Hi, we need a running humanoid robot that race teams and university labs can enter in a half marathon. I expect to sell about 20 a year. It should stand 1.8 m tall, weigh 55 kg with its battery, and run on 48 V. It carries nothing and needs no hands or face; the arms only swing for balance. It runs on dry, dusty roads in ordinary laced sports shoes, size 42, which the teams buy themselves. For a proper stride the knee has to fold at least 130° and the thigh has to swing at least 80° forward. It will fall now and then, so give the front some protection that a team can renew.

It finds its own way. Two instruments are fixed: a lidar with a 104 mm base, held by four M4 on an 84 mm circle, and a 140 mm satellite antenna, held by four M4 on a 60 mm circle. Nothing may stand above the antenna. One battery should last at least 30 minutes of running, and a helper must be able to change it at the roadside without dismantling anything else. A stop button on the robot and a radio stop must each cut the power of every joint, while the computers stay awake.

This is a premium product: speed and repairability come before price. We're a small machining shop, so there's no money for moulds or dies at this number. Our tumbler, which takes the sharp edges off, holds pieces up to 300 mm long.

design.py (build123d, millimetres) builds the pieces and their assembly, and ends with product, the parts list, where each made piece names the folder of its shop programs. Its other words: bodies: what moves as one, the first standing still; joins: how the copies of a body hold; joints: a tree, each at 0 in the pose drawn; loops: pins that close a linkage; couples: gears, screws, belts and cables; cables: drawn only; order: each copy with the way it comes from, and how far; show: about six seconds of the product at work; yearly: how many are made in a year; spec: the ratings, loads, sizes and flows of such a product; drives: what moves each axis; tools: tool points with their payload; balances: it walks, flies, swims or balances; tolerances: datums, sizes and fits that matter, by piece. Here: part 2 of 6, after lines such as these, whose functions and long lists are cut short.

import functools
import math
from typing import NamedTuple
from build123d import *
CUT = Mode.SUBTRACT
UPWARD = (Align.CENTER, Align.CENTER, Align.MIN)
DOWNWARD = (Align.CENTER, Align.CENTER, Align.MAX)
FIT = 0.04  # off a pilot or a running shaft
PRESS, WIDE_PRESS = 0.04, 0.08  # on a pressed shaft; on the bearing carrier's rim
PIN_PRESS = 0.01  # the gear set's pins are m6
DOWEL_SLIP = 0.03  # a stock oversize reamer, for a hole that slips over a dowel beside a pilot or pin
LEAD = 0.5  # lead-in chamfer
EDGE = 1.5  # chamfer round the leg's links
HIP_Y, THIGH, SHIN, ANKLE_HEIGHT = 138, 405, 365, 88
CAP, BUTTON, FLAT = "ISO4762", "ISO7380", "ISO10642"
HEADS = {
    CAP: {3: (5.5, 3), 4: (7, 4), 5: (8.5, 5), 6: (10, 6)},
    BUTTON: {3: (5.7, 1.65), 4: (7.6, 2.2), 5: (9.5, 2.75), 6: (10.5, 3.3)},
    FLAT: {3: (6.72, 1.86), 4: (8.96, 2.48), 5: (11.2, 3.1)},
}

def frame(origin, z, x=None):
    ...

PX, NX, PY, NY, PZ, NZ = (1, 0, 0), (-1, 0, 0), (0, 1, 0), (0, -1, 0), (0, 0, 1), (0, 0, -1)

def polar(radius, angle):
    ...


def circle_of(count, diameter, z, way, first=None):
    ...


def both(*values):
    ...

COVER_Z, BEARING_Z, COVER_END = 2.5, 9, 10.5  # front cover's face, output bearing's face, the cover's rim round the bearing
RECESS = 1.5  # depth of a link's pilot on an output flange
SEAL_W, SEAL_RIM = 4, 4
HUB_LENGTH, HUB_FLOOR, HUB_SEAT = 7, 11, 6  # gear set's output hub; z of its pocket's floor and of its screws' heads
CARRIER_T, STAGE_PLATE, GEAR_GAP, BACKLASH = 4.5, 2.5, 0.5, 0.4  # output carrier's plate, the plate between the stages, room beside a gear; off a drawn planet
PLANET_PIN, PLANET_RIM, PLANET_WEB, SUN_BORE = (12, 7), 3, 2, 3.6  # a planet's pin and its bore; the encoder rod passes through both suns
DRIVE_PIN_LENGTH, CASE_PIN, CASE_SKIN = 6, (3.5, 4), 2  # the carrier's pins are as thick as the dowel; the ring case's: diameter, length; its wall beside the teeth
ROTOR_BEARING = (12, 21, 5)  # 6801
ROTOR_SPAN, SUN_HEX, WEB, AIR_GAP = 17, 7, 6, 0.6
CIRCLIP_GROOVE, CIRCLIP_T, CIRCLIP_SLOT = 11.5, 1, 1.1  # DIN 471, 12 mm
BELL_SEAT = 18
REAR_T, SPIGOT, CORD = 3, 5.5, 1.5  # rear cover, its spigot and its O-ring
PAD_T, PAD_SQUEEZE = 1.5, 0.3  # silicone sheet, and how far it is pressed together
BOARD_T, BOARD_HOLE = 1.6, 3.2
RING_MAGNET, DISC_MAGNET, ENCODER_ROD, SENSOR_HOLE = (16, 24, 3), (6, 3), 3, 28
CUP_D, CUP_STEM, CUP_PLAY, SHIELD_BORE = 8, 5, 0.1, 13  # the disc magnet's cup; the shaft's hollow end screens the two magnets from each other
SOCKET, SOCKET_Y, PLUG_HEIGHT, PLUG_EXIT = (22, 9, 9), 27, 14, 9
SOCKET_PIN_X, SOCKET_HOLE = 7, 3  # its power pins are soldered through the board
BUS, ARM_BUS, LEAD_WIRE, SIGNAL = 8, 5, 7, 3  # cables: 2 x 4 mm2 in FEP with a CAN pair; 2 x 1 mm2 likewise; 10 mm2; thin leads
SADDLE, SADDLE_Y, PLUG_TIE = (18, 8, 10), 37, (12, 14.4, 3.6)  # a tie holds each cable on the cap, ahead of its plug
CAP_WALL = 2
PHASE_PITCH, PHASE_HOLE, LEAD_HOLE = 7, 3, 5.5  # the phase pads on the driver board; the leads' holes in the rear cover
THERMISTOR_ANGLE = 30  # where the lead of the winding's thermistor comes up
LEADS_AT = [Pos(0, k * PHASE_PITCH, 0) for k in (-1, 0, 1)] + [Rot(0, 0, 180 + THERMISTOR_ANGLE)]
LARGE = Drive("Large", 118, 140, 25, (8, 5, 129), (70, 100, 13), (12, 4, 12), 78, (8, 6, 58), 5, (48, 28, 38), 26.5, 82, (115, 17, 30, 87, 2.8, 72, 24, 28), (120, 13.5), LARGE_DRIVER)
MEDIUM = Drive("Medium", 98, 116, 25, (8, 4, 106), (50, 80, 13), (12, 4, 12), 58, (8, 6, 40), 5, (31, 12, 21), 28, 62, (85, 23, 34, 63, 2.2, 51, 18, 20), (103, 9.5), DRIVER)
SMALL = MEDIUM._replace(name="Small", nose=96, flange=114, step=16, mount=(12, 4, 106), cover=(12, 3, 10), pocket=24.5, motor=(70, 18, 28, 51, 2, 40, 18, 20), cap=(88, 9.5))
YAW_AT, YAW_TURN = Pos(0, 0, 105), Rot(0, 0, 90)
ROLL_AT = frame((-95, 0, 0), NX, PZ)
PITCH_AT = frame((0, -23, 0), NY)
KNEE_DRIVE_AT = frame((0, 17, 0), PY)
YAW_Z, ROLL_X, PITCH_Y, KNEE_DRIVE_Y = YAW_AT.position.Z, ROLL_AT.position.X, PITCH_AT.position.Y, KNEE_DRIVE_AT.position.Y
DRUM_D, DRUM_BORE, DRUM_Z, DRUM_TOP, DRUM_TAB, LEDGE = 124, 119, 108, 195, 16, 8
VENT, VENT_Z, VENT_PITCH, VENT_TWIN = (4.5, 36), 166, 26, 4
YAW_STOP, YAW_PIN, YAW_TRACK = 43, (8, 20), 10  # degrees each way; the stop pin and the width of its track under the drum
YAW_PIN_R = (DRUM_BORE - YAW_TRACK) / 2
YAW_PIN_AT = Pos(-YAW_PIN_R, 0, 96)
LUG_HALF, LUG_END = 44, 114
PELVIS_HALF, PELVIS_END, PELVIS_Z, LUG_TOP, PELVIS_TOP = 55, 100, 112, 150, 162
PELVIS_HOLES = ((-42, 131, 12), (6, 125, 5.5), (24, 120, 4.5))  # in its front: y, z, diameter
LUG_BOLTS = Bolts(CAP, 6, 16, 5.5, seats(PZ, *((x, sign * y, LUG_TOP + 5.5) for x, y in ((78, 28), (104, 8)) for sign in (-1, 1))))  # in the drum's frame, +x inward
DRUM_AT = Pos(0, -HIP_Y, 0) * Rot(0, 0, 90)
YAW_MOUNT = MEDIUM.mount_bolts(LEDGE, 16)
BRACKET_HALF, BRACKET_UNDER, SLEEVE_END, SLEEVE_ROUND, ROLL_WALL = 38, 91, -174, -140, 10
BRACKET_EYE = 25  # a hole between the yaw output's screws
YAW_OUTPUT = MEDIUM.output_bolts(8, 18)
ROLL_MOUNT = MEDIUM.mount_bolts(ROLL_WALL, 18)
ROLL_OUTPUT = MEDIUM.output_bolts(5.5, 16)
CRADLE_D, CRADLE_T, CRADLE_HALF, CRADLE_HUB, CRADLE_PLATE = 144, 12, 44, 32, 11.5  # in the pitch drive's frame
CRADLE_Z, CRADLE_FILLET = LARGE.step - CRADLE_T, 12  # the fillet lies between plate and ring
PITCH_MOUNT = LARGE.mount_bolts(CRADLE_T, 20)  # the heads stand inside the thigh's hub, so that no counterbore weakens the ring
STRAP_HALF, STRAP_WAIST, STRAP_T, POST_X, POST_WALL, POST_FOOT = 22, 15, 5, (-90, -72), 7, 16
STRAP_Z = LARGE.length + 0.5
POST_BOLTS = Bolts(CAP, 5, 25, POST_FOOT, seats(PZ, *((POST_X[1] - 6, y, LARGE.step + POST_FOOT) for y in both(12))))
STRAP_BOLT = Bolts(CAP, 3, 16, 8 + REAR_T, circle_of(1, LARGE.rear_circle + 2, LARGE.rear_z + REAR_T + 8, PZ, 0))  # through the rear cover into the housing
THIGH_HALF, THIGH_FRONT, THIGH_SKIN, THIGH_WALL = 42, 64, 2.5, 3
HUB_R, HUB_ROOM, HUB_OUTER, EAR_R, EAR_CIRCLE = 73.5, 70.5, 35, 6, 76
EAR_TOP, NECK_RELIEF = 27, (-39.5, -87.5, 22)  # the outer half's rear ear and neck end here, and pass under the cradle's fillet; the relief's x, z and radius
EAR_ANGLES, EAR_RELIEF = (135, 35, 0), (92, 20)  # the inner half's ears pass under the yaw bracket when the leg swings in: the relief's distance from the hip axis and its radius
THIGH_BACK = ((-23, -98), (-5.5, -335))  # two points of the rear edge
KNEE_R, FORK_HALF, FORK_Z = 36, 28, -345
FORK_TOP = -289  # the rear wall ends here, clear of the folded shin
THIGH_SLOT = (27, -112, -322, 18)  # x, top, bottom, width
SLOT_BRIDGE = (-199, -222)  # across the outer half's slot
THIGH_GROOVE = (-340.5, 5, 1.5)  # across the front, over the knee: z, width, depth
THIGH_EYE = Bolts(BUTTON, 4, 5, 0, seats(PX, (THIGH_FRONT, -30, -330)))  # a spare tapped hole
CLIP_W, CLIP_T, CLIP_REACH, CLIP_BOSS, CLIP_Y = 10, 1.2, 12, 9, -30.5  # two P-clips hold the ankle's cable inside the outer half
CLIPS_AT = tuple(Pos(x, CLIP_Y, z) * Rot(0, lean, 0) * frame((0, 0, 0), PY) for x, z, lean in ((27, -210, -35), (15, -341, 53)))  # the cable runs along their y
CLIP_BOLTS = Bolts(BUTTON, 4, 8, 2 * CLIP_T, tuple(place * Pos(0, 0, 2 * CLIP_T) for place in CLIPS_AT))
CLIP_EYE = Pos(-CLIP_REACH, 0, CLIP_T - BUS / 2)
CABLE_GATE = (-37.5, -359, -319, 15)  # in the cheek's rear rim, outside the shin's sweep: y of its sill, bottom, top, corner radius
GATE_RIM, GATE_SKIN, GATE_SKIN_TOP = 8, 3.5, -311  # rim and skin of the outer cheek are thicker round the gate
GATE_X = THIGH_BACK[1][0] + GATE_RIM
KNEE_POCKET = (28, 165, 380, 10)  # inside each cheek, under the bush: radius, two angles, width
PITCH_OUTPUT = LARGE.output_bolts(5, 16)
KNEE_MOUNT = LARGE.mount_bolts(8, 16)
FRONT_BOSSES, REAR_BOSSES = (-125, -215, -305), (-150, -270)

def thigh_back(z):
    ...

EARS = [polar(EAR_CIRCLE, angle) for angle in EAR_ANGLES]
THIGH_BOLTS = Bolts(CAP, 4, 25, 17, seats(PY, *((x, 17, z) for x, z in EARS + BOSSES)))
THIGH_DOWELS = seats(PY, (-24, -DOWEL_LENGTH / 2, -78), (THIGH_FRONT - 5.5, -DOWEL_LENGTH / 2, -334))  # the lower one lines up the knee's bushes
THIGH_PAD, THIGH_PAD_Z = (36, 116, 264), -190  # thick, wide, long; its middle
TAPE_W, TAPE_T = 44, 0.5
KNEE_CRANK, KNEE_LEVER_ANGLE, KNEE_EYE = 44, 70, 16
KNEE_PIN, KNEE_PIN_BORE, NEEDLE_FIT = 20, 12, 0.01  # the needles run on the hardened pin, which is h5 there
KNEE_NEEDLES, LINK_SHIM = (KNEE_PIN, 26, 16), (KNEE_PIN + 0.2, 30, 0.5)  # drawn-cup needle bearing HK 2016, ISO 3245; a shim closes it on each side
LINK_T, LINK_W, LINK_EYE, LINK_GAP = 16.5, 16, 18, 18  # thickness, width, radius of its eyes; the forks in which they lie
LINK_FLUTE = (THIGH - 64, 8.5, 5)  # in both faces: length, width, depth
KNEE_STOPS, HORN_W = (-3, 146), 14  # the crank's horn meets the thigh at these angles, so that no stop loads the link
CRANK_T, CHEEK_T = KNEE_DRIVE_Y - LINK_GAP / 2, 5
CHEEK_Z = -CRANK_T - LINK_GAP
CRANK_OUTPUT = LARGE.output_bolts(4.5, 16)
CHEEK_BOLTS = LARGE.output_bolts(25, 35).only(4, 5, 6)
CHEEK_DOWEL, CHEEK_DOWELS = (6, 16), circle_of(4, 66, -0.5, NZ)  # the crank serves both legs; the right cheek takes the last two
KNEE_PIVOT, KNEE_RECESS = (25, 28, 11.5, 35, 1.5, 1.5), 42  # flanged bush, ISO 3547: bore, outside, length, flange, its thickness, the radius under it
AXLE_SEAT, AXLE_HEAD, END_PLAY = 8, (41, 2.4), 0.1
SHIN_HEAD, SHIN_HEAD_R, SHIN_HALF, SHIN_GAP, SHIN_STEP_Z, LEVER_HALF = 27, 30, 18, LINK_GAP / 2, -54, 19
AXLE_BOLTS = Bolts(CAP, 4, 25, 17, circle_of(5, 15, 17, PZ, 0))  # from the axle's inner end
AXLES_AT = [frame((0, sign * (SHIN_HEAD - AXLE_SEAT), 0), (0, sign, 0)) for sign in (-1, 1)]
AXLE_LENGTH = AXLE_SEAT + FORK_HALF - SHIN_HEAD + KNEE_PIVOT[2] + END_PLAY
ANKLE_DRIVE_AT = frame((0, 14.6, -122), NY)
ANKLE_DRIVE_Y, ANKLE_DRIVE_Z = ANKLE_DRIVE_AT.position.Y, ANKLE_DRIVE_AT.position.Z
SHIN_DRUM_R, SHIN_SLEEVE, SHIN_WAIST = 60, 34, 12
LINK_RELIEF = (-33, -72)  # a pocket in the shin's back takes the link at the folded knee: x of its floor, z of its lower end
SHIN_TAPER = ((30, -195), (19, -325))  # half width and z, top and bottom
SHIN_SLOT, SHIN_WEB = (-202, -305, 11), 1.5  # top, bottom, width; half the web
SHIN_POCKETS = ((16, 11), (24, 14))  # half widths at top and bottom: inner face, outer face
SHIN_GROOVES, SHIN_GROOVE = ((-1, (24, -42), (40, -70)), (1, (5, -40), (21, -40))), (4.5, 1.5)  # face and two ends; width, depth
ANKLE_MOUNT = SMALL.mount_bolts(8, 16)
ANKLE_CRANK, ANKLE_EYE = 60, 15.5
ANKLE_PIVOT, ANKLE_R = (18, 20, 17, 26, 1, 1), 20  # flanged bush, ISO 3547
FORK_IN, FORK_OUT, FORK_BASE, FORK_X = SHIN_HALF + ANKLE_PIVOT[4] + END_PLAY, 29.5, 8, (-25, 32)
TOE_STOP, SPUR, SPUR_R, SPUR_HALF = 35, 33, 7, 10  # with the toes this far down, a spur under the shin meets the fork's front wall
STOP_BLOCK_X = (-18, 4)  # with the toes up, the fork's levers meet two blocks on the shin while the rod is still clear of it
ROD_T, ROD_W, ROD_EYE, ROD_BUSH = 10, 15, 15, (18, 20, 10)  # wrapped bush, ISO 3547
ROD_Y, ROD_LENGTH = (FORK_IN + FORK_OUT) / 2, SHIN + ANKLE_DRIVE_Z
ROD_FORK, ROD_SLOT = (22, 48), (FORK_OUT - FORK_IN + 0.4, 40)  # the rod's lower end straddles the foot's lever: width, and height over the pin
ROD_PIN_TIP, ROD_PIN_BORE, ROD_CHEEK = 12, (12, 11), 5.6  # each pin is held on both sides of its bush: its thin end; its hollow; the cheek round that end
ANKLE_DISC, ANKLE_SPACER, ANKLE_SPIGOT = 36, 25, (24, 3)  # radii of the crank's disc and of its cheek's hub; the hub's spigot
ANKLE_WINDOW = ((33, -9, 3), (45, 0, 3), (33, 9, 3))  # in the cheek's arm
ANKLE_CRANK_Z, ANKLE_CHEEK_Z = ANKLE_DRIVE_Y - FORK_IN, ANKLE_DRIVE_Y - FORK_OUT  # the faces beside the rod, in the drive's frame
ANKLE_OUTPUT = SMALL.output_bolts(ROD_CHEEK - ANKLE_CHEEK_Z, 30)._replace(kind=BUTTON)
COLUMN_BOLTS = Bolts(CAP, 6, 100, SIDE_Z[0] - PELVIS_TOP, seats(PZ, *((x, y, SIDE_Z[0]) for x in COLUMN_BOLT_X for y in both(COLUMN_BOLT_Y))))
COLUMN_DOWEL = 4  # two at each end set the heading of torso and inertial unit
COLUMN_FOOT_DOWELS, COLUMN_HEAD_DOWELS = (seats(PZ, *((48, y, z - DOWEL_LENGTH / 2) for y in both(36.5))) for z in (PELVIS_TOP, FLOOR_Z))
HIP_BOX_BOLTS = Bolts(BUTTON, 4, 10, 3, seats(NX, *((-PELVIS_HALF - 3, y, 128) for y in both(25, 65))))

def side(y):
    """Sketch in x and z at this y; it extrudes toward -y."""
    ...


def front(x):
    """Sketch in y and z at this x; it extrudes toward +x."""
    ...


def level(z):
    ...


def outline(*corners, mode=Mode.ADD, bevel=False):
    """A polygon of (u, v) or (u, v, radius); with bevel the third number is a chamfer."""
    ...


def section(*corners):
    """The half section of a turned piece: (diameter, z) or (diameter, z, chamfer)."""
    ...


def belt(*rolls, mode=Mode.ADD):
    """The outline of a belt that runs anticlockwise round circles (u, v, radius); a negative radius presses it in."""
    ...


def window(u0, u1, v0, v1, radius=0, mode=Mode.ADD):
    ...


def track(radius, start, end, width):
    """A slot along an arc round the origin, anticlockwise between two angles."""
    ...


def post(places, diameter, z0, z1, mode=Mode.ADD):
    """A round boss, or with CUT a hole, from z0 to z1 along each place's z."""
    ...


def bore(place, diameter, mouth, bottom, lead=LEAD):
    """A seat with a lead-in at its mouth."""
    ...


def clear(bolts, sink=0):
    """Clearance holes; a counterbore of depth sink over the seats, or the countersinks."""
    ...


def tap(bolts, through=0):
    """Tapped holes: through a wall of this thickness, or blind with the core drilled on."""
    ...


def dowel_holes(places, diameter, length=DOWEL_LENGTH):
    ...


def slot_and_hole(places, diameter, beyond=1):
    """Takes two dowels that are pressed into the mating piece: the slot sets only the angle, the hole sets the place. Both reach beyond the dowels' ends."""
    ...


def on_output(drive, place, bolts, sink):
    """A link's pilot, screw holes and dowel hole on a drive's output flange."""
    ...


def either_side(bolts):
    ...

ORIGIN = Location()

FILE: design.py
def make_rotor_shaft(drive):
    """The bell's seat has a straight knurl, which holds when the bell is hot; the sun's hexagon sits in the bore."""
    seat, z, web = ROTOR_BEARING[0], drive.rotor_bearing_z, drive.rotor_end + 2 - WEB
    with BuildPart() as shaft:
        with BuildSketch(Plane.XZ):
            section(
                (0, z - 2.4), (seat, z - 2.4, 0.3), (seat, z - CIRCLIP_SLOT), (CIRCLIP_GROOVE, z - CIRCLIP_SLOT), (CIRCLIP_GROOVE, z), (seat, z), (seat, z + ROTOR_SPAN),
                (seat + 2.5, z + ROTOR_SPAN), (seat + 2.5, web - 1.5), (BELL_SEAT + 3, web - 1.5), (BELL_SEAT + 3, web), (BELL_SEAT + PRESS, web), (BELL_SEAT + PRESS, drive.magnet_z, LEAD),
                (RING_MAGNET[0] - FIT, drive.magnet_z), (RING_MAGNET[0] - FIT, drive.magnet_z + RING_MAGNET[2], 0.3), (0, drive.magnet_z + RING_MAGNET[2]),
            )
        revolve(axis=Axis.Z)
        with BuildSketch(level(z - 3)):
            RegularPolygon(SUN_HEX / 2, 6, major_radius=False)
        extrude(amount=drive.length, mode=CUT)
        post(ORIGIN, SHIELD_BORE, drive.shield_z, drive.length, CUT)
    return shaft.part


def make_rotor_bell(drive):
    seat, end = drive.motor[5], drive.rotor_end
    with BuildPart() as bell:
        with BuildSketch(Plane.XZ):
            section(
                (seat - 4.5, drive.stack_z - 2), (seat - FIT, drive.stack_z - 2, LEAD), (seat - FIT, end), (seat + 4, end), (seat + 4, end + 2, LEAD),
                (BELL_SEAT, end + 2), (BELL_SEAT, end + 2 - WEB, LEAD), (seat - 4.5, end + 2 - WEB),
            )
        revolve(axis=Axis.Z)
        if drive is LARGE:
            post(circle_of(6, 47, end + 2, PZ), 19, 0, -WEB, CUT)
    return bell.part


def make_magnet_cup():
    """Centres the output encoder's magnet on its rod; the magnet stands on z = 0."""
    stem, seat, rim = ENCODER_ROD + CUP_PLAY, DISC_MAGNET[0] + CUP_PLAY, DISC_MAGNET[1]
    with BuildPart() as cup:
        with BuildSketch(Plane.XZ):
            section((stem, -CUP_STEM), (CUP_D, -CUP_STEM, LEAD), (CUP_D, rim), (seat, rim), (seat, 0), (stem, 0))
        revolve(axis=Axis.Z)
    return cup.part


def lead_holes(drive):
    """Each is centred on its lead half way through the rear cover."""
    x = round(drive.lead_x + drive.lead_slant * (1 + REAR_T / 2), 2)
    return [place * Pos(x, 0, drive.rear_z) for place in LEADS_AT]


def make_rear_cover(drive):
    z, spigot, groove = drive.rear_z, drive.spigot_d - FIT, drive.spigot_d - 1.6 * CORD
    with BuildPart() as cover:
        with BuildSketch(Plane.XZ):
            section(
                (SENSOR_HOLE, z), (drive.windings + 2, z), (drive.windings + 2, z - SPIGOT), (spigot, z - SPIGOT, LEAD), (spigot, z - 3.7), (groove, z - 3.7), (groove, z - 1.7), (spigot, z - 1.7),
                (spigot, z), (drive.rear_d, z), (drive.rear_d, z + REAR_T, LEAD), (SENSOR_HOLE, z + REAR_T),
            )
        revolve(axis=Axis.Z)
        clear(drive.rear_bolts)
        tap(drive.cap_bolts, through=REAR_T)
        post(lead_holes(drive), LEAD_HOLE, 0, REAR_T, CUT)
        if drive is LARGE:
            clear(STRAP_BOLT)
    return cover.part


def make_drive_cap(drive):
    """Covers the driver; its posts press the board on its heat pad, and its saddles take the cables' pull."""
    z, (diameter, height) = drive.rear_z + REAR_T, drive.cap
    with BuildPart() as cap:
        with BuildSketch(Plane.XZ):
            outline((0, z + height), (diameter / 2, z + height, 6), (diameter / 2, z), (diameter / 2 - CAP_WALL, z), (diameter / 2 - CAP_WALL, z + height - CAP_WALL, 4), (0, z + height - CAP_WALL))
        revolve(axis=Axis.Z)
        board_top = drive.board_z + BOARD_T - z - drive.cap_bolts.grip
        post(drive.cap_bolts.seats, 6.5, board_top, 0)
        post(drive.cap_bolts.seats, 9, -1.5, height - drive.cap_bolts.grip)
        clear(drive.cap_bolts, sink=height)
        for sign in (-1, 1):
            tie = drive.tie_at(sign)
            with Locations((0, sign * SADDLE_Y, tie.position.Z)):
                Box(*SADDLE, align=DOWNWARD)
            post(drive.saddle_at(sign), BUS, -SADDLE[1] / 2, SADDLE[1] / 2, CUT)
            with BuildSketch(Plane(tie).offset(-0.4)):  # tunnel for the tie
                Circle(PLUG_TIE[1] / 2 + 0.5)
                Circle(PLUG_TIE[0] / 2, mode=CUT)
            extrude(amount=PLUG_TIE[2] + 0.8, mode=CUT)
        with BuildSketch(level(z)):
            with Locations((0, SOCKET_Y), (0, -SOCKET_Y)):
                RectangleRounded(SOCKET[0] + 1, SOCKET[1] + 1, 1)
        extrude(amount=height, mode=CUT)
    return cap.part


def make_heat_pad(driver):
    """Leads the bridge's heat into the rear cover, and seals the board round the encoders' hole."""
    with BuildPart() as pad:
        with BuildSketch():
            Circle(driver.diameter / 2)
            Circle(SENSOR_HOLE / 2, mode=CUT)
            with Locations(*driver.screws):
                Circle(2, mode=CUT)
            window(-driver.diameter, driver.phase_x + 5, -12, 12, 2, CUT)
            with PolarLocations(driver.diameter / 2, 1, THERMISTOR_ANGLE):
                RectangleRounded(16, 7.5, 2, mode=CUT)
        extrude(amount=PAD_T)
    return pad.part


def make_driver_board(driver):
    with BuildPart() as board:
        with BuildSketch():
            Circle(driver.diameter / 2)
            with Locations(*driver.screws):
                Circle(BOARD_HOLE / 2, mode=CUT)
            with Locations(*((driver.phase_x, y) for y in (-PHASE_PITCH, 0, PHASE_PITCH))):
                Circle(PHASE_HOLE / 2, mode=CUT)
            with GridLocations(2 * SOCKET_PIN_X, 2 * SOCKET_Y, 2, 2):
                Circle(SOCKET_HOLE / 2, mode=CUT)
        extrude(amount=BOARD_T)
    return board.part


# ---- Leg drives: bought pieces
def make_stator(drive):
    outside, stack, _, inside, _, _, slots, _ = drive.motor
    with BuildPart() as stator:
        with BuildSketch(level(drive.stack_z)):
            Circle(outside / 2)
            Circle(inside / 2, mode=CUT)
            with PolarLocations(inside / 2, slots):
                Rectangle(2.4, 1.2, mode=CUT)
        extrude(amount=stack)
    return stator.part


def make_windings(drive):
    _, stack, over, inside, _, _, slots, _ = drive.motor
    tall = (over - stack) / 2
    with BuildPart() as windings:
        for root, way in ((drive.stack_z, -1), (drive.stack_z + stack, 1)):
            with BuildSketch(Plane.XZ):
                section((inside + 2.6, root), (drive.windings, root), (drive.windings, root + way * tall, 1.5), (inside + 2.6, root + way * tall, 1.5))
            revolve(axis=Axis.Z)
            with Locations((0, 0, root + way * tall)):
                with PolarLocations(drive.coil_radius, slots, 180 / slots):
                    Box(16, 1, 1.5 * tall, mode=CUT)
    return windings.part


def make_magnet_rotor(drive):
    _, stack, _, inside, _, seat, _, poles = drive.motor
    with BuildPart() as rotor:
        with BuildSketch(level(drive.stack_z - 2)):
            Circle(inside / 2 - AIR_GAP)
            Circle(seat / 2, mode=CUT)
            with PolarLocations(inside / 2 - AIR_GAP, poles):
                Rectangle(5, 0.5, mode=CUT)
        extrude(amount=stack + 4)
    return rotor.part


def pins_on(places, diameter, length):
    """Pins with chamfered ends."""
    with Locations(*places):
        Cylinder(diameter / 2, length - LEAD, align=UPWARD)
        with Locations((0, 0, length - LEAD)):
            Cone(diameter / 2, diameter / 2 - LEAD, LEAD, align=UPWARD)


def make_gear_case(gear):
    """Both ring gears in one sleeve, each drawn on its pitch circle"""
    drive, first, second = gear.drive, gear.first.circles[2], gear.second.circles[2]
    outside, free, second_end = drive.bearing[1] - FIT, drive.bearing[1] - 2 * CASE_SKIN, gear.second_z + gear.second.face
    with BuildPart() as case:
        with BuildSketch(Plane.XZ):
            section(
                (free, drive.bearing_end), (outside, drive.bearing_end), (outside, drive.wall_z, LEAD), (first, drive.wall_z), (first, gear.first_z, LEAD), (free, gear.first_z),
                (free, second_end), (second, second_end), (second, gear.second_z, LEAD), (free, gear.second_z),
            )
        revolve(axis=Axis.Z)
        pins_on(drive.case_pins, CASE_PIN[0] + PIN_PRESS, CASE_PIN[1])
    return case.part


def planets_on(stage, root, z):
    """A stage's planets, from z up, on hollow pins that stand on a plate at root."""
    sun, planet, _ = stage.circles
    places = circle_of(stage.planets, sun + planet, 0, PZ, 0)
    post(places, PLANET_PIN[0], root, z)
    post(places, planet - BACKLASH, z, z + stage.face)
    post(places, PLANET_PIN[1], root, z + stage.face, CUT)
    return places


def make_gear_carrier(gear):
    """The output carrier with the first stage, which is captive on it. All gears are plain rolls on their pitch circles"""
    drive, z, plate = gear.drive, gear.drive.bearing_end, gear.first_z - GEAR_GAP
    (sun, planet, _), bolts = gear.first.circles, drive.hub_bolts
    with BuildPart() as carrier:
        with BuildSketch(Plane.XZ):
            hub, hollow, clamp = drive.hub[0] - FIT, drive.hub[1], drive.bearing[0] + 8
            section((hollow, z - HUB_LENGTH), (hub, z - HUB_LENGTH, LEAD), (hub, z), (clamp, z), (clamp, z + CARRIER_T), (0, z + CARRIER_T), (0, z + 2), (hollow, z + 2))
        revolve(axis=Axis.Z)
        pins_on(drive.drive_pins, drive.dowel + PIN_PRESS, DRIVE_PIN_LENGTH)
        post(bolts.seats, bolts.d, -bolts.grip, HUB_SEAT - z - CARRIER_T, CUT)
        planets_on(gear.second, z + CARRIER_T, gear.second_z)
        post(ORIGIN, PLANET_PIN[0], z + CARRIER_T, plate)
        post(ORIGIN, gear.second.circles[0], gear.second_z, gear.second_z + gear.second.face)
        with BuildSketch(level(plate)):
            belt(*((*polar((sun + planet) / 2, 120 * k), PLANET_PIN[0] / 2 + 1) for k in range(gear.first.planets)))
        extrude(amount=-STAGE_PLATE)
        places = planets_on(gear.first, plate, gear.first_z)
        with BuildSketch(level(gear.first_z + gear.first.face)):  # the first stage's planets are webbed
            with Locations(*places):
                Circle(planet / 2 - PLANET_RIM)
                Circle(PLANET_PIN[0] / 2 + 1, mode=CUT)
        extrude(amount=PLANET_WEB - gear.first.face, mode=CUT)
        post(ORIGIN, SUN_BORE, 0, drive.rear_z, CUT)
    return carrier.part


def make_gear_sun(gear):
    z = gear.drive.rotor_bearing_z - 2.4
    with BuildPart() as sun:
        post(ORIGIN, gear.first.circles[0], gear.first_z, z)
        with BuildSketch(level(z)):
            RegularPolygon(SUN_HEX / 2, 6, major_radius=False)
        extrude(amount=ROTOR_SPAN)
        post(ORIGIN, SUN_BORE, 0, gear.drive.rear_z, CUT)
    return sun.part


def make_roller_ring(drive, outer):
    """One ring of a crossed roller bearing; the rollers are a ridge on the inner one"""
    inside, outside, width = drive.bearing
    middle, z, roller = (inside + outside) / 2, BEARING_Z + width / 2, width * 0.27
    face, gap = (outside, 0.5) if outer else (inside, -0.5)
    with BuildPart() as ring:
        with BuildSketch(Plane.XZ):
            section((middle + gap, BEARING_Z), (face, BEARING_Z, LEAD), (face, drive.bearing_end, LEAD), (middle + gap, drive.bearing_end), (middle + gap, z + roller), (middle + gap + 2 * roller, z), (middle + gap, z - roller))
        revolve(axis=Axis.Z)
    return ring.part


def make_ball_ring(size, outer):
    inside, outside, width = size
    split = inside + 0.32 * (outside - inside)
    with BuildPart() as ring:
        with BuildSketch(Plane.XZ):
            if outer:
                section((split + 0.1, 0), (outside, 0, 0.3), (outside, width, 0.3), (split + 0.1, width))
            else:
                section((inside, 0), (split, 0), (split, width), (inside, width))
        revolve(axis=Axis.Z)
    return ring.part


def make_lip_seal(drive):
    z, outside = COVER_Z + 1.5, drive.land + 2 * SEAL_RIM
    with BuildPart() as seal:
        with BuildSketch(Plane.XZ):
            section((drive.land + 1.5, z), (outside, z), (outside, z + SEAL_W), (outside - 2.4, z + SEAL_W), (outside - 2.4, z + 1.2), (drive.land + 3, z + 1.2), (drive.land + 1.4, z + 3.4), (drive.land - 0.3, z + 3))
        revolve(axis=Axis.Z)
    return seal.part


def make_o_ring(drive):
    with BuildPart() as ring:
        Torus((drive.spigot_d - 0.6 * CORD) / 2, CORD / 2)
    return ring.part


def make_lead_seal(drive):
    """As it sits in its hole and round its lead; the ribs that are squeezed there are left off"""
    with BuildPart() as seal:
        post(ORIGIN, LEAD_HOLE, 0, REAR_T)
        post(Pos(0, 0, REAR_T / 2) * Rot(0, math.degrees(math.atan(drive.lead_slant)), 0), drive.lead_d, -REAR_T, REAR_T, CUT)
    return seal.part


def make_sleeve(inside, outside, length):
    """A bush, ring magnet, cable tie, pin or disc, standing on z = 0."""
    with BuildPart() as sleeve:
        post(ORIGIN, outside, 0, length)
        if inside:
            post(ORIGIN, inside, 0, length, CUT)
    return sleeve.part


def make_dowel(diameter, length):
    with BuildPart() as dowel:
        with BuildSketch(Plane.XZ):
            section((0, 0), (diameter, 0, diameter / 10), (diameter, length, diameter / 10), (0, length))
        revolve(axis=Axis.Z)
    return dowel.part


def make_circlip():
    with BuildPart() as clip:
        with BuildSketch():
            with Locations((0.35, 0)):
                Circle(CIRCLIP_GROOVE / 2 + 1.45)
            window(-9, -4, -5, 5, 1)
            Circle(CIRCLIP_GROOVE / 2, mode=CUT)
            window(-10, 0, -1.65, 1.65, mode=CUT)
            with Locations((-7, 3.3), (-7, -3.3)):
                Circle(0.85, mode=CUT)
        extrude(amount=CIRCLIP_T)
    return clip.part


def make_socket():
    """Keyed by its two cut corners: two power pins and the CAN pair."""
    length, width, height = SOCKET
    with BuildPart() as socket:
        with BuildSketch():
            outline((-length / 2, -width / 2), (length / 2, -width / 2, 2.5), (length / 2, width / 2, 2.5), (-length / 2, width / 2), bevel=True)
        extrude(amount=height)
        with BuildSketch(level(height)):
            RectangleRounded(length - 3.5, width - 2.5, 2)
        extrude(amount=-2, mode=CUT)
        post([Pos(x, 0, 0) for x in both(SOCKET_PIN_X)], SOCKET_HOLE - 0.2, 0, 0.1 - BOARD_T)
    return socket.part


def make_plug(height):
    """It stands on its socket's top; a cable leaves the tall one at a long side."""
    length, width, _ = SOCKET
    with BuildPart() as plug:
        with BuildSketch():
            RectangleRounded(length - 2, width, 2)
        extrude(amount=height)
        chamfer(plug.faces().sort_by(Axis.Z)[-1].edges(), 1)
        with BuildSketch():
            RectangleRounded(length - 3.5, width - 2.5, 2)
        extrude(amount=-2)
    return plug.part


def make_screw(kind, d, length):
    head, height = HEADS[kind][d]
    top = 0 if kind == FLAT else height
    shank = [(0, -length), (d, -length, d / 10)]
    heads = {CAP: [(d, 0), (head, 0), (head, top, d / 10)], BUTTON: [(d, 0), (head, 0), (head, 0.2 * top), (0.8 * head, 0.7 * top), (0.55 * head, top)], FLAT: [(d, -height), (head, 0)]}
    with BuildPart() as screw:
        with BuildSketch(Plane.XZ):
            section(*shank, *heads[kind], (0, top))
        revolve(axis=Axis.Z)
        with BuildSketch(level(top)):
            RegularPolygon(d * (0.41 if kind == CAP else 0.32), 6, major_radius=False)
        extrude(amount=-0.6 * height, mode=CUT)
    return screw.part


def make_shoulder_screw(size):
    shoulder, length, thread, reach, head, height = size
    with BuildPart() as screw:
        with BuildSketch(Plane.XZ):
            section((0, -reach), (thread, -reach, LEAD), (thread, 0), (shoulder - FIT, 0), (shoulder - FIT, length), (head, length), (head, length + height, LEAD), (0, length + height))
        revolve(axis=Axis.Z)
        with BuildSketch(level(length + height)):
            RegularPolygon(shoulder / 4, 6, major_radius=False)
        extrude(amount=-3, mode=CUT)
    return screw.part


# ---- Pelvis and hips
def make_pelvis():
    with BuildPart() as pelvis:
        with BuildSketch(level(PELVIS_Z)):
            window(-PELVIS_HALF, PELVIS_HALF, -PELVIS_END, PELVIS_END)
            with Locations((0, HIP_Y), (0, -HIP_Y)):
                Circle(DRUM_D / 2 + 0.5, mode=CUT)
        extrude(amount=PELVIS_TOP - PELVIS_Z)
        with BuildSketch(level(PELVIS_Z)):  # channel for the drums' lugs
            window(-LUG_HALF, LUG_HALF, -HIP_Y, HIP_Y)
        extrude(amount=LUG_TOP - PELVIS_Z, mode=CUT)
        with BuildSketch(level(PELVIS_Z)):
            window(5.5 - PELVIS_HALF, PELVIS_HALF - 5.5, -HIP_Y, HIP_Y)
        extrude(amount=LUG_TOP - 6 - PELVIS_Z, mode=CUT)
        with BuildSketch(level(LUG_TOP)):  # way for the knee cables
            window(-36, 42, -24, 24, 10)
        extrude(amount=PELVIS_TOP - LUG_TOP, mode=CUT)
        clear(either_side(LUG_BOLTS.at(DRUM_AT)), sink=7)
        tap(COLUMN_BOLTS, through=PELVIS_TOP - LUG_TOP)
        tap(HIP_BOX_BOLTS, through=5.5)
        dowel_holes(COLUMN_FOOT_DOWELS, COLUMN_DOWEL)
        for y, z, diameter in PELVIS_HOLES:
            post(frame((PELVIS_HALF, y, z), NX), diameter, 0, 5.5, CUT)
    return pelvis.part


def make_yaw_drum():
    """Holds the yaw drive; its lug points along +x into the pelvis."""
    step, radius = YAW_Z + MEDIUM.step, DRUM_D / 2
    with BuildPart() as drum:
        post(ORIGIN, DRUM_D, DRUM_Z, DRUM_TOP + DRUM_TAB)
        with BuildSketch(level(DRUM_TOP)):  # leaves the cable guard on the outer side
            window(-radius + 9, radius, -radius, radius)
        extrude(amount=DRUM_TAB, mode=CUT)
        with BuildSketch(level(PELVIS_Z)) as lug:
            Circle(radius)
            window(0, LUG_END, -LUG_HALF + FIT, LUG_HALF - FIT)
            fillet(lug.vertices().filter_by_position(Axis.X, 1, radius), 9)
            fillet(lug.vertices().group_by(Axis.X)[-1], 4)
        extrude(amount=LUG_TOP - PELVIS_Z)
        with BuildSketch(level(PELVIS_Z)):
            belt((0, 0, -radius), (62, -33, 7), (LUG_END - 10, -33, 7), (LUG_END - 10, 33, 7), (62, 33, 7))
        extrude(amount=27, mode=CUT)
        post(ORIGIN, DRUM_BORE, step, DRUM_TOP + DRUM_TAB, CUT)
        with BuildSketch(level(DRUM_Z)):  # four ribs stay between the tracks; the stop pin meets the rear two
            Circle(MEDIUM.nose / 2 + 2)
            swing = YAW_STOP - math.degrees((YAW_TRACK - YAW_PIN[0]) / 2 / YAW_PIN_R)
            for middle, half in ((0, 25), (90, swing), (180, 25), (270, swing)):
                track(YAW_PIN_R, middle - half, middle + half, YAW_TRACK)
        extrude(amount=step - LEDGE - DRUM_Z, mode=CUT)
        bore(ORIGIN, MEDIUM.nose, step, step - LEDGE)
        clear(YAW_MOUNT.at(YAW_AT))
        tap(LUG_BOLTS, through=LUG_TOP - PELVIS_Z - 27)
        for turn, middle in ((90, both(VENT_TWIN)), (180, [0]), (270, both(VENT_TWIN))):  # cooling slots: rear, outer side, front
            with BuildSketch(Plane(Rot(0, 0, turn) * Location(front(45)))):
                with Locations(*((y, VENT_Z) for y in middle + both(VENT_PITCH))):
                    SlotOverall(VENT[1], VENT[0], rotation=90)
            extrude(amount=20, mode=CUT)
        with BuildSketch(level(DRUM_Z)):  # room for the pitch drive when the leg swings out
            window(-radius - 1, -radius + 9, -radius, radius)
        extrude(amount=11, mode=CUT)
    return drum.part


def make_yaw_bracket():
    step, radius, top = ROLL_X - MEDIUM.step, DRUM_D / 2, YAW_Z + RECESS
    face, flat = step + ROLL_WALL, DRUM_D / 2 + 1
    with BuildPart() as bracket:
        with BuildSketch(front(SLEEVE_END)):
            Circle(radius)
            outline((-polar(radius, 26)[0], polar(radius, 26)[1]), polar(radius, 26), (BRACKET_HALF, flat, 9), (BRACKET_HALF, top), (-BRACKET_HALF, top), (-BRACKET_HALF, flat, 9))
        extrude(amount=BRACKET_HALF - SLEEVE_END)
        with BuildSketch(side(radius)):
            outline(
                (SLEEVE_END, -radius), (face, -radius), (face, 69, 9), (-80, BRACKET_UNDER, 9), (BRACKET_HALF, BRACKET_UNDER), (BRACKET_HALF, top),
                (-90, top, 12), (SLEEVE_ROUND, flat + 6), (SLEEVE_END, flat + 6),
            )
        extrude(amount=DRUM_D, mode=Mode.INTERSECT)
        with BuildSketch(front(SLEEVE_END)):  # the sleeve's end is round
            window(-flat, flat, 0, top)
            Circle(radius, mode=CUT)
        extrude(amount=SLEEVE_ROUND - SLEEVE_END, mode=CUT)
        with BuildSketch(level(BRACKET_UNDER)):  # round nose under the yaw drive
            window(0, BRACKET_HALF, -BRACKET_HALF, BRACKET_HALF)
            Circle(BRACKET_HALF, mode=CUT)
        extrude(amount=top - BRACKET_UNDER, mode=CUT)
        post(ORIGIN, BRACKET_EYE, BRACKET_UNDER, top, CUT)
        on_output(MEDIUM, YAW_AT, YAW_OUTPUT, 7)
        post(YAW_PIN_AT, YAW_PIN[0], 0, YAW_PIN[1], CUT)
        bore(ROLL_AT, DRUM_BORE, ROLL_X - SLEEVE_END, MEDIUM.step)
        bore(ROLL_AT, MEDIUM.nose, MEDIUM.step, MEDIUM.step - ROLL_WALL)
        clear(ROLL_MOUNT.at(ROLL_AT))
    return bracket.part


ROLL_IN_CRADLE = PITCH_AT.inverse() * ROLL_AT * Rot(0, 0, 90)  # the roll output's dowel lies on the cradle's plane of symmetry


def make_cradle():
    """Carries the pitch drive on the roll drive's output; drawn in the pitch drive's frame."""
    back, face, radius = ROLL_X - RECESS, ROLL_X + CRADLE_PLATE, CRADLE_D / 2
    with BuildPart() as cradle:
        with BuildSketch(level(LARGE.step)):
            belt((0, 0, radius), (back + 4, CRADLE_HALF - 4, 4), (back + 4, 4 - CRADLE_HALF, 4))
        extrude(amount=PITCH_Y - CRADLE_HUB - LARGE.step)
        with BuildSketch(side(radius)):
            outline((face, -100), (2 * radius, -100), (2 * radius, CRADLE_Z), (face, CRADLE_Z, CRADLE_FILLET))
        extrude(amount=CRADLE_D, mode=CUT)
        with BuildSketch(front(back)):  # the plate narrows to the roll drive's flange
            window(-radius, radius, -100, 0)
            belt((0, PITCH_Y, CRADLE_HUB), (CRADLE_HALF + 6, 4, 4), (-CRADLE_HALF - 6, 4, 4), mode=CUT)
        extrude(amount=face - back, mode=CUT)
        bore(ORIGIN, LARGE.nose, LARGE.step, CRADLE_Z)
        clear(PITCH_MOUNT)
        on_output(MEDIUM, ROLL_IN_CRADLE, ROLL_OUTPUT, 0)
        post(ROLL_OUTPUT.at(ROLL_IN_CRADLE).seats, 12, 0, 2 * CRADLE_PLATE, CUT)  # wide enough for a counterbore that reaches past the ring
        tap(POST_BOLTS)
    return cradle.part


def make_hip_strap():
    """Runs from the cradle round the pitch drive's cap and steadies its outer end."""
    foot, top = LARGE.rear_circle / 2, STRAP_Z + STRAP_T
    with BuildPart() as strap:
        with BuildSketch(side(STRAP_HALF)):
            outline(
                (POST_X[0], LARGE.step), (POST_X[1], LARGE.step), (POST_X[1], LARGE.step + POST_FOOT + 8), (POST_X[0] + POST_WALL, LARGE.step + POST_FOOT + 8, 7),
                (POST_X[0] + POST_WALL, STRAP_Z, 13), (foot - 2.8, STRAP_Z, 4.5), (foot - 2.8, LARGE.rear_z + REAR_T), (foot + 5, LARGE.rear_z + REAR_T),
                (foot + 5, top, 4), (POST_X[0], top, 18),
            )
        extrude(amount=2 * STRAP_HALF)
        with BuildSketch(level(LARGE.step)):
            edge = [(POST_X[0], STRAP_HALF), (-45, STRAP_HALF, 20), (0, STRAP_WAIST, 20), (45, STRAP_HALF, 20), (foot + 5, STRAP_WAIST)]
            outline(*edge, *((x, -y, *radius) for x, y, *radius in reversed(edge)))
        extrude(amount=top, mode=Mode.INTERSECT)
        post(ORIGIN, 10, STRAP_Z, top, CUT)
        clear(POST_BOLTS, sink=STRAP_Z)
        clear(STRAP_BOLT, sink=12)
    return strap.part

# ---- Thigh and knee
def thigh_half(sign, *bridge):
    """One half from the parting plane y = 0; sign -1 is the outer one."""
    (top_x, top_z), (low_x, low_z) = THIGH_BACK
    x, slot_top, slot_bottom, slot_width = THIGH_SLOT
    inside = THIGH_FRONT - THIGH_WALL
    rim, skin = (GATE_RIM, GATE_SKIN) if sign < 0 else (THIGH_WALL, THIGH_SKIN)
    with BuildPart() as half:
        with BuildSketch(side(0)):
            belt(
                (0, 0, HUB_R), (*EARS[0], EAR_R), (0, 0, HUB_R), (top_x - 25, top_z, -25), (low_x - 30, low_z, -30), (0, -THIGH, KNEE_R),
                (THIGH_FRONT - 40, FORK_Z, 40), (THIGH_FRONT + 30, -58, -30), (*EARS[2], EAR_R), (*EARS[1], EAR_R),
            )
        extrude(amount=-sign * THIGH_HALF)
        if sign < 0:
            with BuildSketch(side(-HUB_OUTER)):  # the hub is narrower than the shaft
                outline((-100, -138), (100, -48), (100, 100), (-100, 100))
            extrude(amount=THIGH_HALF, mode=CUT)
        else:
            with BuildSketch(side(HUB_OUTER)):  # the ears' tips are stepped back
                with Locations(*(polar(EAR_RELIEF[0], angle) for angle in EAR_ANGLES)):
                    Circle(EAR_RELIEF[1])
            extrude(amount=-THIGH_HALF, mode=CUT)
        chamfer(half.faces().sort_by(Axis.Y)[-1 if sign > 0 else 0].outer_wire().edges(), EDGE)
        with BuildSketch(side(0)):  # hollow shaft, with a boss at each screw
            fore = [point for z in FRONT_BOSSES for point in ((inside, z + 17, 7), (inside - 7.5, z + 6, 5), (inside - 7.5, z - 6, 5), (inside, z - 17, 7))][:-2]
            rear = [(thigh_back(z + dz) + THIGH_WALL + out, z + dz, r) for z in reversed(REAR_BOSSES) for dz, out, r in ((-17, 0, 7), (-6, 7.5, 5), (6, 7.5, 5), (17, 0, 7))]
            cheek = [(inside - 7.5, -358, 7), (46, 27 - THIGH, 7), (-22, 27 - THIGH, 7), (low_x + rim, FORK_Z, 7)]
            corner = thigh_back(GATE_SKIN_TOP) + THIGH_WALL, GATE_SKIN_TOP
            shaft = [*rear, (thigh_back(-104) + THIGH_WALL, -104, 7), (inside, -92, 7), *fore]
            outline(*shaft, *cheek, *([corner] if sign < 0 else []))
        extrude(amount=-sign * (THIGH_HALF - skin), mode=CUT)
        with BuildSketch(side(0)):  # down to the skin: under the bush, and above the outer half's cheek
            with Locations((0, -THIGH)):
                track(*KNEE_POCKET)
            if sign < 0:
                outline(*shaft, (inside - 7.5, GATE_SKIN_TOP, 7), (*corner, 7))
        extrude(amount=-sign * (THIGH_HALF - THIGH_SKIN), mode=CUT)
        with BuildSketch(side(0)):  # under the hub
            heel = -11 if sign > 0 else NECK_RELIEF[0] + NECK_RELIEF[2] + 9.5
            belt((heel, -81, 7), (heel, -104, 7), (inside - 9, -104, 7), (inside - 9, -62, 7), (0, 0, -HUB_R))
        extrude(amount=-sign * (HUB_OUTER - THIGH_WALL if sign < 0 else THIGH_HALF - THIGH_SKIN), mode=CUT)
        with BuildSketch(side(0)):  # the fork in which the shin swings
            outline((-60, FORK_TOP), (inside - 9, FORK_TOP), (inside - 9, -326), (inside - 7.5, -326), (inside - 7.5, FORK_Z), (100, FORK_Z), (100, -THIGH - 50), (-60, -THIGH - 50))
            window(-60, 0, REAR_BOSSES[1] + 24, REAR_BOSSES[0] - 24)  # windows between the bosses
            for upper, lower in zip(FRONT_BOSSES, FRONT_BOSSES[1:]):
                window(inside - 3, 100, lower + 22, upper - 22)
        extrude(amount=-sign * FORK_HALF, mode=CUT)
        with BuildSketch(side(0)):  # way for the link
            window(-4, inside - 5, -84, -20, 7)
        extrude(amount=-sign * (LINK_T / 2 + 1.5), mode=CUT)
        with BuildSketch(side(0)):
            ends = (slot_top, *bridge, slot_bottom)
            for upper, lower in zip(ends[::2], ends[1::2]):
                with Locations((x, (upper + lower) / 2)):
                    SlotOverall(upper - lower, slot_width, rotation=90)
        extrude(amount=-sign * THIGH_HALF, mode=CUT)
        z, width, depth = THIGH_GROOVE
        with Locations((THIGH_FRONT, 0, z)):
            Box(2 * depth, 2 * THIGH_HALF, width, mode=CUT)
        knee, floor = frame((0, 0, -THIGH), (0, sign, 0)), FORK_HALF + KNEE_PIVOT[2] - KNEE_PIVOT[4]
        bore(knee, KNEE_RECESS, THIGH_HALF, floor)
        bore(knee, KNEE_PIVOT[1], floor, FORK_HALF, KNEE_PIVOT[5])
    return half.part


@functools.cache
def make_outer_thigh():
    floor = KNEE_DRIVE_Y + CHEEK_Z - CHEEK_T - 1 - PITCH_Y  # the crank sweeps 1 mm over it
    with BuildPart() as thigh:
        add(thigh_half(-1, *SLOT_BRIDGE))
        post(PITCH_AT, 2 * HUB_ROOM, PITCH_Y, -floor, CUT)
        with BuildSketch(Plane(PITCH_AT).offset(-floor)):
            Circle(HUB_ROOM)
            Circle(LARGE.land / 2 + 4, mode=CUT)
        extrude(amount=5, mode=CUT)
        post(PITCH_AT, 2 * HUB_ROOM, RECESS, HUB_OUTER + PITCH_Y, CUT)
        on_output(LARGE, PITCH_AT, PITCH_OUTPUT, 4)
        post(PITCH_AT, 36, -floor, 0, CUT)
        post([PITCH_AT * seat for seat in circle_of(8, 112, 0, PZ)], 18, -floor, RECESS, CUT)
        with BuildSketch(side(-EAR_TOP)):
            with Locations(EARS[0]):
                Circle(8 * EAR_R)
            with Locations(NECK_RELIEF[:2]):
                Circle(NECK_RELIEF[2])
            Circle(HUB_R, mode=CUT)
        extrude(amount=THIGH_HALF, mode=CUT)
        tap(THIGH_BOLTS)
        dowel_holes(THIGH_DOWELS, 5)
        with BuildSketch(front(GATE_X)):
            sill, bottom, top, radius = CABLE_GATE
            window(sill, 0, bottom, top, radius)
        extrude(amount=-KNEE_R, mode=CUT)
        post(CLIPS_AT, CLIP_BOSS, THIGH_SKIN - THIGH_HALF - CLIP_Y, 0)
        tap(CLIP_BOLTS)
        tap(THIGH_EYE)
    return thigh.part


@functools.cache
def make_inner_thigh():
    with BuildPart() as thigh:
        add(thigh_half(1))
        with BuildSketch(side(0)):  # two lugs stay in the hub, as stops for the crank's horn
            radius = HUB_ROOM - HORN_W / 2
            straight, bent = (180 + KNEE_LEVER_ANGLE - angle for angle in KNEE_STOPS)
            Circle(LARGE.nose / 2)
            track(radius, -70, 70, HORN_W)
            track(KNEE_CRANK, *(KNEE_LEVER_ANGLE - angle for angle in reversed(KNEE_STOPS)), 2 * LINK_EYE + 2)  # way for the link's eye
            track(radius, bent, straight, HORN_W)
            with Locations(Rot(0, 0, straight), Rot(0, 0, bent)):
                Rectangle(radius, HORN_W, align=(Align.MIN, Align.CENTER))
        extrude(amount=KNEE_MOUNT.grip - THIGH_HALF, mode=CUT)
        bore(KNEE_DRIVE_AT, LARGE.nose, LARGE.step, 0)
        clear(KNEE_MOUNT.at(KNEE_DRIVE_AT))
        clear(THIGH_BOLTS, sink=THIGH_HALF)
        slot_and_hole(THIGH_DOWELS, 5)
    return thigh.part


def make_knee_crank():
    with BuildPart() as crank:
        with BuildSketch(level(-CRANK_T)):
            disc, half = (0, 0, LARGE.land / 2 + 3), HORN_W / 2
            belt((KNEE_CRANK, 0, KNEE_EYE), disc, (-48, half + 8, -8), (half + 1 - HUB_ROOM, 0, half), (-48, -half - 8, -8), disc)
        extrude(amount=CRANK_T + RECESS)
        on_output(LARGE, ORIGIN, CRANK_OUTPUT, 4)
        with BuildSketch():  # the pilot is open beside the pin
            window(30, 2 * KNEE_CRANK, -KNEE_CRANK, KNEE_CRANK)
        extrude(amount=RECESS, mode=CUT)
        post(ORIGIN, 36, -CRANK_T, 0, CUT)
        bore(Pos(KNEE_CRANK, 0, 0), KNEE_PIN, -CRANK_T, 0)
        dowel_holes(CHEEK_DOWELS, *CHEEK_DOWEL)
    return crank.part


def make_crank_cheek():
    """Takes the crank pin's far end, so that the pin is in double shear; two dowels pass its load to the crank."""
    screws = [(seat.position.X, seat.position.Y, 8.5) for seat in CHEEK_BOLTS.seats]
    dowels = [(seat.position.X, seat.position.Y, 6) for seat in CHEEK_DOWELS[2:]]
    foot = screws[0], dowels[0], *screws[1:], dowels[1]
    with BuildPart() as cheek:
        with BuildSketch(level(CHEEK_Z)):
            belt(*foot, (KNEE_CRANK, 0, KNEE_EYE))
        extrude(amount=-CHEEK_T)
        with BuildSketch(level(CHEEK_Z)):
            belt(*foot)
        extrude(amount=-CRANK_T - CHEEK_Z)
        clear(CHEEK_BOLTS, sink=2 * CHEEK_T)
        dowel_holes(CHEEK_DOWELS[2:], CHEEK_DOWEL[0] + DOWEL_SLIP, CHEEK_DOWEL[1])
        bore(Pos(KNEE_CRANK, 0, 0), KNEE_PIN, CHEEK_Z, CHEEK_Z - CHEEK_T)
    return cheek.part


def make_knee_link():
    """It buckles at 22 kN. The driver keeps its force under 12 kN, which leaves the knee its peak torque from 21 to 119 degrees.
    A running step puts 6.3 kN on its needle bearings, a third of their static rating."""
    with BuildPart() as link:
        with BuildSketch(side(LINK_T / 2)):
            waist = LINK_W / 2 + 30
            belt((0, 0, LINK_EYE), (-waist, -32, -30), (-waist, 32 - THIGH, -30), (0, -THIGH, LINK_EYE), (waist, 32 - THIGH, -30), (waist, -32, -30))
        extrude(amount=LINK_T)
        length, width, depth = LINK_FLUTE
        for sign in (-1, 1):
            with BuildSketch(side(sign * LINK_T / 2)):
                with Locations((0, -THIGH / 2)):
                    SlotOverall(length, width, rotation=90)
            extrude(amount=sign * depth, mode=CUT)
        for z in (0, -THIGH):
            bore(frame((0, 0, z), PY), KNEE_NEEDLES[1], LINK_T / 2, -LINK_T / 2)
    return link.part


def make_link_pin(pressed, length):
    """Case-hardened to 60 HRC and ground. It is pressed in over its first length; the link's needles run on the rest."""
    seat, journal = KNEE_PIN + PRESS, KNEE_PIN - NEEDLE_FIT
    with BuildPart() as pin:
        with BuildSketch(Plane.XZ):
            section((KNEE_PIN_BORE, 0), (seat, 0, LEAD), (seat, pressed - 0.2), (journal, pressed), (journal, length, LEAD), (KNEE_PIN_BORE, length))
        revolve(axis=Axis.Z)
    return pin.part


def make_crank_pin():
    return make_link_pin(CRANK_T - 0.5, CHEEK_T - CHEEK_Z - 0.5)


def make_lever_pin():
    return make_link_pin(LEVER_HALF - SHIN_GAP, 2 * LEVER_HALF)


def make_needle_bearing():
    """Cup, cage and needles as one sleeve"""
    return make_sleeve(KNEE_PIN + 0.02, *KNEE_NEEDLES[1:])


def make_knee_axle():
    """Its ground journal runs in the thigh's bush, and its head on the bush's flange."""
    journal, (head, height) = KNEE_PIVOT[0] - FIT, AXLE_HEAD
    with BuildPart() as axle:
        with BuildSketch(Plane.XZ):
            section((5.5, 0), (journal, 0, LEAD), (journal, AXLE_LENGTH), (head, AXLE_LENGTH), (head, AXLE_LENGTH + height, LEAD), (5.5, AXLE_LENGTH + height))
        revolve(axis=Axis.Z)
        clear(AXLE_BOLTS, sink=8)
    return axle.part


def make_cable_clip():
    """As it lies closed, with its two tabs on z = 0."""
    eye = CLIP_EYE * frame((0, 0, 0), PY)
    with BuildPart() as clip:
        with BuildSketch():
            outline((-CLIP_REACH, -CLIP_W / 2), (5, -CLIP_W / 2, 4), (5, CLIP_W / 2, 4), (-CLIP_REACH, CLIP_W / 2))
            Circle(2.2, mode=CUT)
        extrude(amount=2 * CLIP_T)
        post(eye, BUS + 2 * CLIP_T, -CLIP_W / 2, CLIP_W / 2)
        post(eye, BUS, -CLIP_W / 2, CLIP_W / 2, CUT)
    return clip.part


def make_thigh_pad():
    with BuildPart() as pad:
        Box(*THIGH_PAD, align=(Align.MIN, Align.CENTER, Align.CENTER))
        fillet(pad.faces().sort_by(Axis.X)[-1].edges(), 5)
    return pad.part


def make_thigh_tape():
    depth, half = THIGH_PAD[0], THIGH_PAD[1] / 2
    with BuildPart() as tape:
        with BuildSketch(level(-TAPE_W / 2)):
            for t, mode in ((TAPE_T, Mode.ADD), (0, CUT)):
                edge = [(-73, THIGH_HALF + t), (-58 - t / 8, THIGH_HALF + t), (-t / 8, half + t), (depth + t, half + t, 5 + t)]
                outline(*edge, *((x, -y, *radius) for x, y, *radius in reversed(edge)), mode=mode)
        extrude(amount=TAPE_W)
    return tape.part


# ---- Shin, ankle and foot
KNEE_LEVER = polar(KNEE_CRANK, KNEE_LEVER_ANGLE)


@functools.cache
def make_shin():
    (top_x, top_z), (low_x, low_z) = SHIN_TAPER
    drum, knee, lever = (0, ANKLE_DRIVE_Z, SHIN_DRUM_R), (0, 0, SHIN_HEAD_R), (*KNEE_LEVER, KNEE_EYE)
    with BuildPart() as shin:
        with BuildSketch(side(SHIN_HALF)):
            belt(lever, knee, drum, (-top_x - 30, top_z, -30), (-low_x - 30, low_z, -30), (0, -SHIN, ANKLE_R), (low_x + 30, low_z, -30), (top_x + 30, top_z, -30), drum)
        extrude(amount=2 * SHIN_HALF)
        with BuildSketch(side(SHIN_HEAD)):
            belt(lever, knee, drum)
        extrude(amount=2 * SHIN_HEAD)
        for y in (SHIN_HEAD, -LEVER_HALF):  # the lever is narrower than the head
            with BuildSketch(side(y)):
                window(-70, 70, -17, 70)
                belt(knee, drum, (SHIN_DRUM_R, -35, 5), mode=CUT)
            extrude(amount=SHIN_HEAD - LEVER_HALF, mode=CUT)
        with BuildSketch(side(SHIN_HEAD)):  # the crank swings over the inner face
            window(-70, 70, 47 - SHIN, SHIN_STEP_Z)
        extrude(amount=SHIN_HEAD - SHIN_WAIST, mode=CUT)
        post(ANKLE_DRIVE_AT, 2 * SHIN_DRUM_R - 1, ANKLE_DRIVE_Y, ANKLE_DRIVE_Y + SHIN_SLEEVE)
        with BuildSketch(side(FORK_OUT - 3)):  # stop blocks over the ankle
            window(*STOP_BLOCK_X, 30 - SHIN, 47 - SHIN, 3)
        extrude(amount=2 * (FORK_OUT - 3))
        with BuildSketch(side(SPUR_HALF)):
            belt((0, -SHIN, ANKLE_R), (0, -SHIN - SPUR, SPUR_R))
        extrude(amount=2 * SPUR_HALF)
        with BuildSketch(front(-70)):  # gap for the knee link, wider under the axles
            wide, bottom = SHIN_HEAD - 5, ANKLE_DRIVE_Z + SHIN_DRUM_R
            outline(
                (-SHIN_GAP, 80), (-SHIN_GAP, -17), (-wide, -17, 6.5), (-wide, bottom, 6.5), (SHIN_WAIST - 5, bottom, 6.5), (SHIN_WAIST - 5, SHIN_STEP_Z + 8),
                (wide, SHIN_STEP_Z + 8, 6.5), (wide, -17, 6.5), (SHIN_GAP, -17), (SHIN_GAP, 80),
            )
        extrude(amount=140, mode=CUT)
        floor, lower = LINK_RELIEF
        with BuildSketch(front(-SHIN_DRUM_R)):  # relief for the link
            window(-SHIN_GAP, SHIN_GAP, lower, -SHIN_HEAD_R, 6.5)
        extrude(amount=SHIN_DRUM_R + floor, mode=CUT)
        with BuildSketch(side(-SHIN_WAIST)):  # the shaft is thinner than its ends
            window(-70, 70, 47 - SHIN, ANKLE_DRIVE_Z - 30)
            with Locations((0, ANKLE_DRIVE_Z)):
                Circle(SHIN_DRUM_R + 1, mode=CUT)
        extrude(amount=SHIN_HALF - SHIN_WAIST, mode=CUT)
        z0, z1, slot = SHIN_SLOT
        for y, (half0, half1) in zip((SHIN_HALF, -SHIN_WEB), SHIN_POCKETS):
            with BuildSketch(side(y)):
                outline((-half0, z0 + 10, 6.5), (-half1, z1 - 7, 6.5), (half1, z1 - 7, 6.5), (half0, z0 + 10, 6.5))
            extrude(amount=SHIN_HALF - SHIN_WEB, mode=CUT)
        with BuildSketch(side(SHIN_WEB)):
            with Locations((0, (z0 + z1) / 2)):
                SlotOverall(z0 - z1, slot, rotation=90)
        extrude(amount=2 * SHIN_WEB, mode=CUT)
        for sign, start, end in SHIN_GROOVES:
            with BuildSketch(side(sign * SHIN_HEAD)):
                belt(*((*point, SHIN_GROOVE[0] / 2) for point in (start, end)))
            extrude(amount=sign * SHIN_GROOVE[1], mode=CUT)
        bore(ANKLE_DRIVE_AT, SMALL.flange + 1, ANKLE_DRIVE_Y + SHIN_SLEEVE, SMALL.step)
        bore(ANKLE_DRIVE_AT, SMALL.nose, SMALL.step, 0)
        clear(ANKLE_MOUNT.at(ANKLE_DRIVE_AT), sink=7)
        for place in AXLES_AT:
            bore(place, KNEE_PIVOT[0], AXLE_SEAT, 0)
            tap(AXLE_BOLTS.at(place), through=SHIN_HEAD - AXLE_SEAT - SHIN_GAP)
        bore(frame((KNEE_LEVER[0], 0, KNEE_LEVER[1]), PY), KNEE_PIN, LEVER_HALF, -LEVER_HALF)
        for way in (PY, NY):
            bore(frame((0, 0, -SHIN), way), ANKLE_PIVOT[1], SHIN_HALF, 0, ANKLE_PIVOT[5])
    return shin.part


def make_ankle_crank():
    with BuildPart() as crank:
        with BuildSketch(level(ANKLE_CRANK_Z)):
            belt((0, 0, ANKLE_DISC), (ANKLE_CRANK, 0, ANKLE_EYE))
        extrude(amount=RECESS - ANKLE_CRANK_Z)
        on_output(SMALL, ORIGIN, ANKLE_OUTPUT, 0)
        bore(ORIGIN, ANKLE_SPIGOT[0], ANKLE_CRANK_Z, 0)
        bore(Pos(ANKLE_CRANK, 0, 0), ROD_BUSH[0], RECESS, ANKLE_CRANK_Z)
    return crank.part


def make_ankle_cheek():
    """Takes the rod pin's far end, so that the pin is in double shear; the output's screws clamp it on the crank."""
    face, (spigot, length) = ANKLE_CHEEK_Z - ROD_CHEEK, ANKLE_SPIGOT
    with BuildPart() as cheek:
        with BuildSketch(level(face)):
            belt((0, 0, ANKLE_DISC - 3), (ANKLE_CRANK, 0, ANKLE_EYE - 3))
            outline(*ANKLE_WINDOW, mode=CUT)
        extrude(amount=ROD_CHEEK)
        post(ORIGIN, 2 * ANKLE_SPACER, ANKLE_CHEEK_Z, ANKLE_CRANK_Z)
        post(ORIGIN, spigot - FIT, ANKLE_CRANK_Z, ANKLE_CRANK_Z + length)
        post(ORIGIN, spigot - 4, face + 2, 0, CUT)
        clear(ANKLE_OUTPUT)
        bore(Pos(ANKLE_CRANK, 0, 0), ROD_PIN_TIP, ANKLE_CHEEK_Z, face)
    return cheek.part


def make_ankle_rod():
    """Its upper eye lies between crank and cheek. A running step puts 3.2 kN, or 18 MPa, on each bush."""
    (wide, tall), (slot, deep), waist, foot = ROD_FORK, ROD_SLOT, ROD_W / 2 + 30, frame((0, 0, -ROD_LENGTH), PY)
    with BuildPart() as rod:
        with BuildSketch(side(wide / 2)):
            belt((0, 0, ROD_EYE), (-waist, -26, -30), (-waist, 34 - ROD_LENGTH, -30), (0, -ROD_LENGTH, ROD_EYE), (waist, 34 - ROD_LENGTH, -30), (waist, -26, -30))
        extrude(amount=wide)
        with BuildSketch(front(-ROD_EYE)):
            edge = [(ROD_T / 2, ROD_EYE), (ROD_T / 2, tall + 14 - ROD_LENGTH, 20), (wide / 2, tall - 4 - ROD_LENGTH, 20), (wide / 2, -ROD_LENGTH - ROD_EYE)]
            outline(*edge, *((-y, *rest) for y, *rest in reversed(edge)))
            with Locations((0, -ROD_LENGTH)):
                SlotOverall(2 * deep, slot, rotation=90, mode=CUT)
        extrude(amount=2 * ROD_EYE, mode=Mode.INTERSECT)
        bore(frame((0, 0, 0), PY), ROD_BUSH[1], -ROD_T / 2, ROD_T / 2)
        bore(foot, ROD_BUSH[0], -wide / 2, 0)
        post(foot, ROD_PIN_TIP, 0, wide / 2, CUT)
    return rod.part
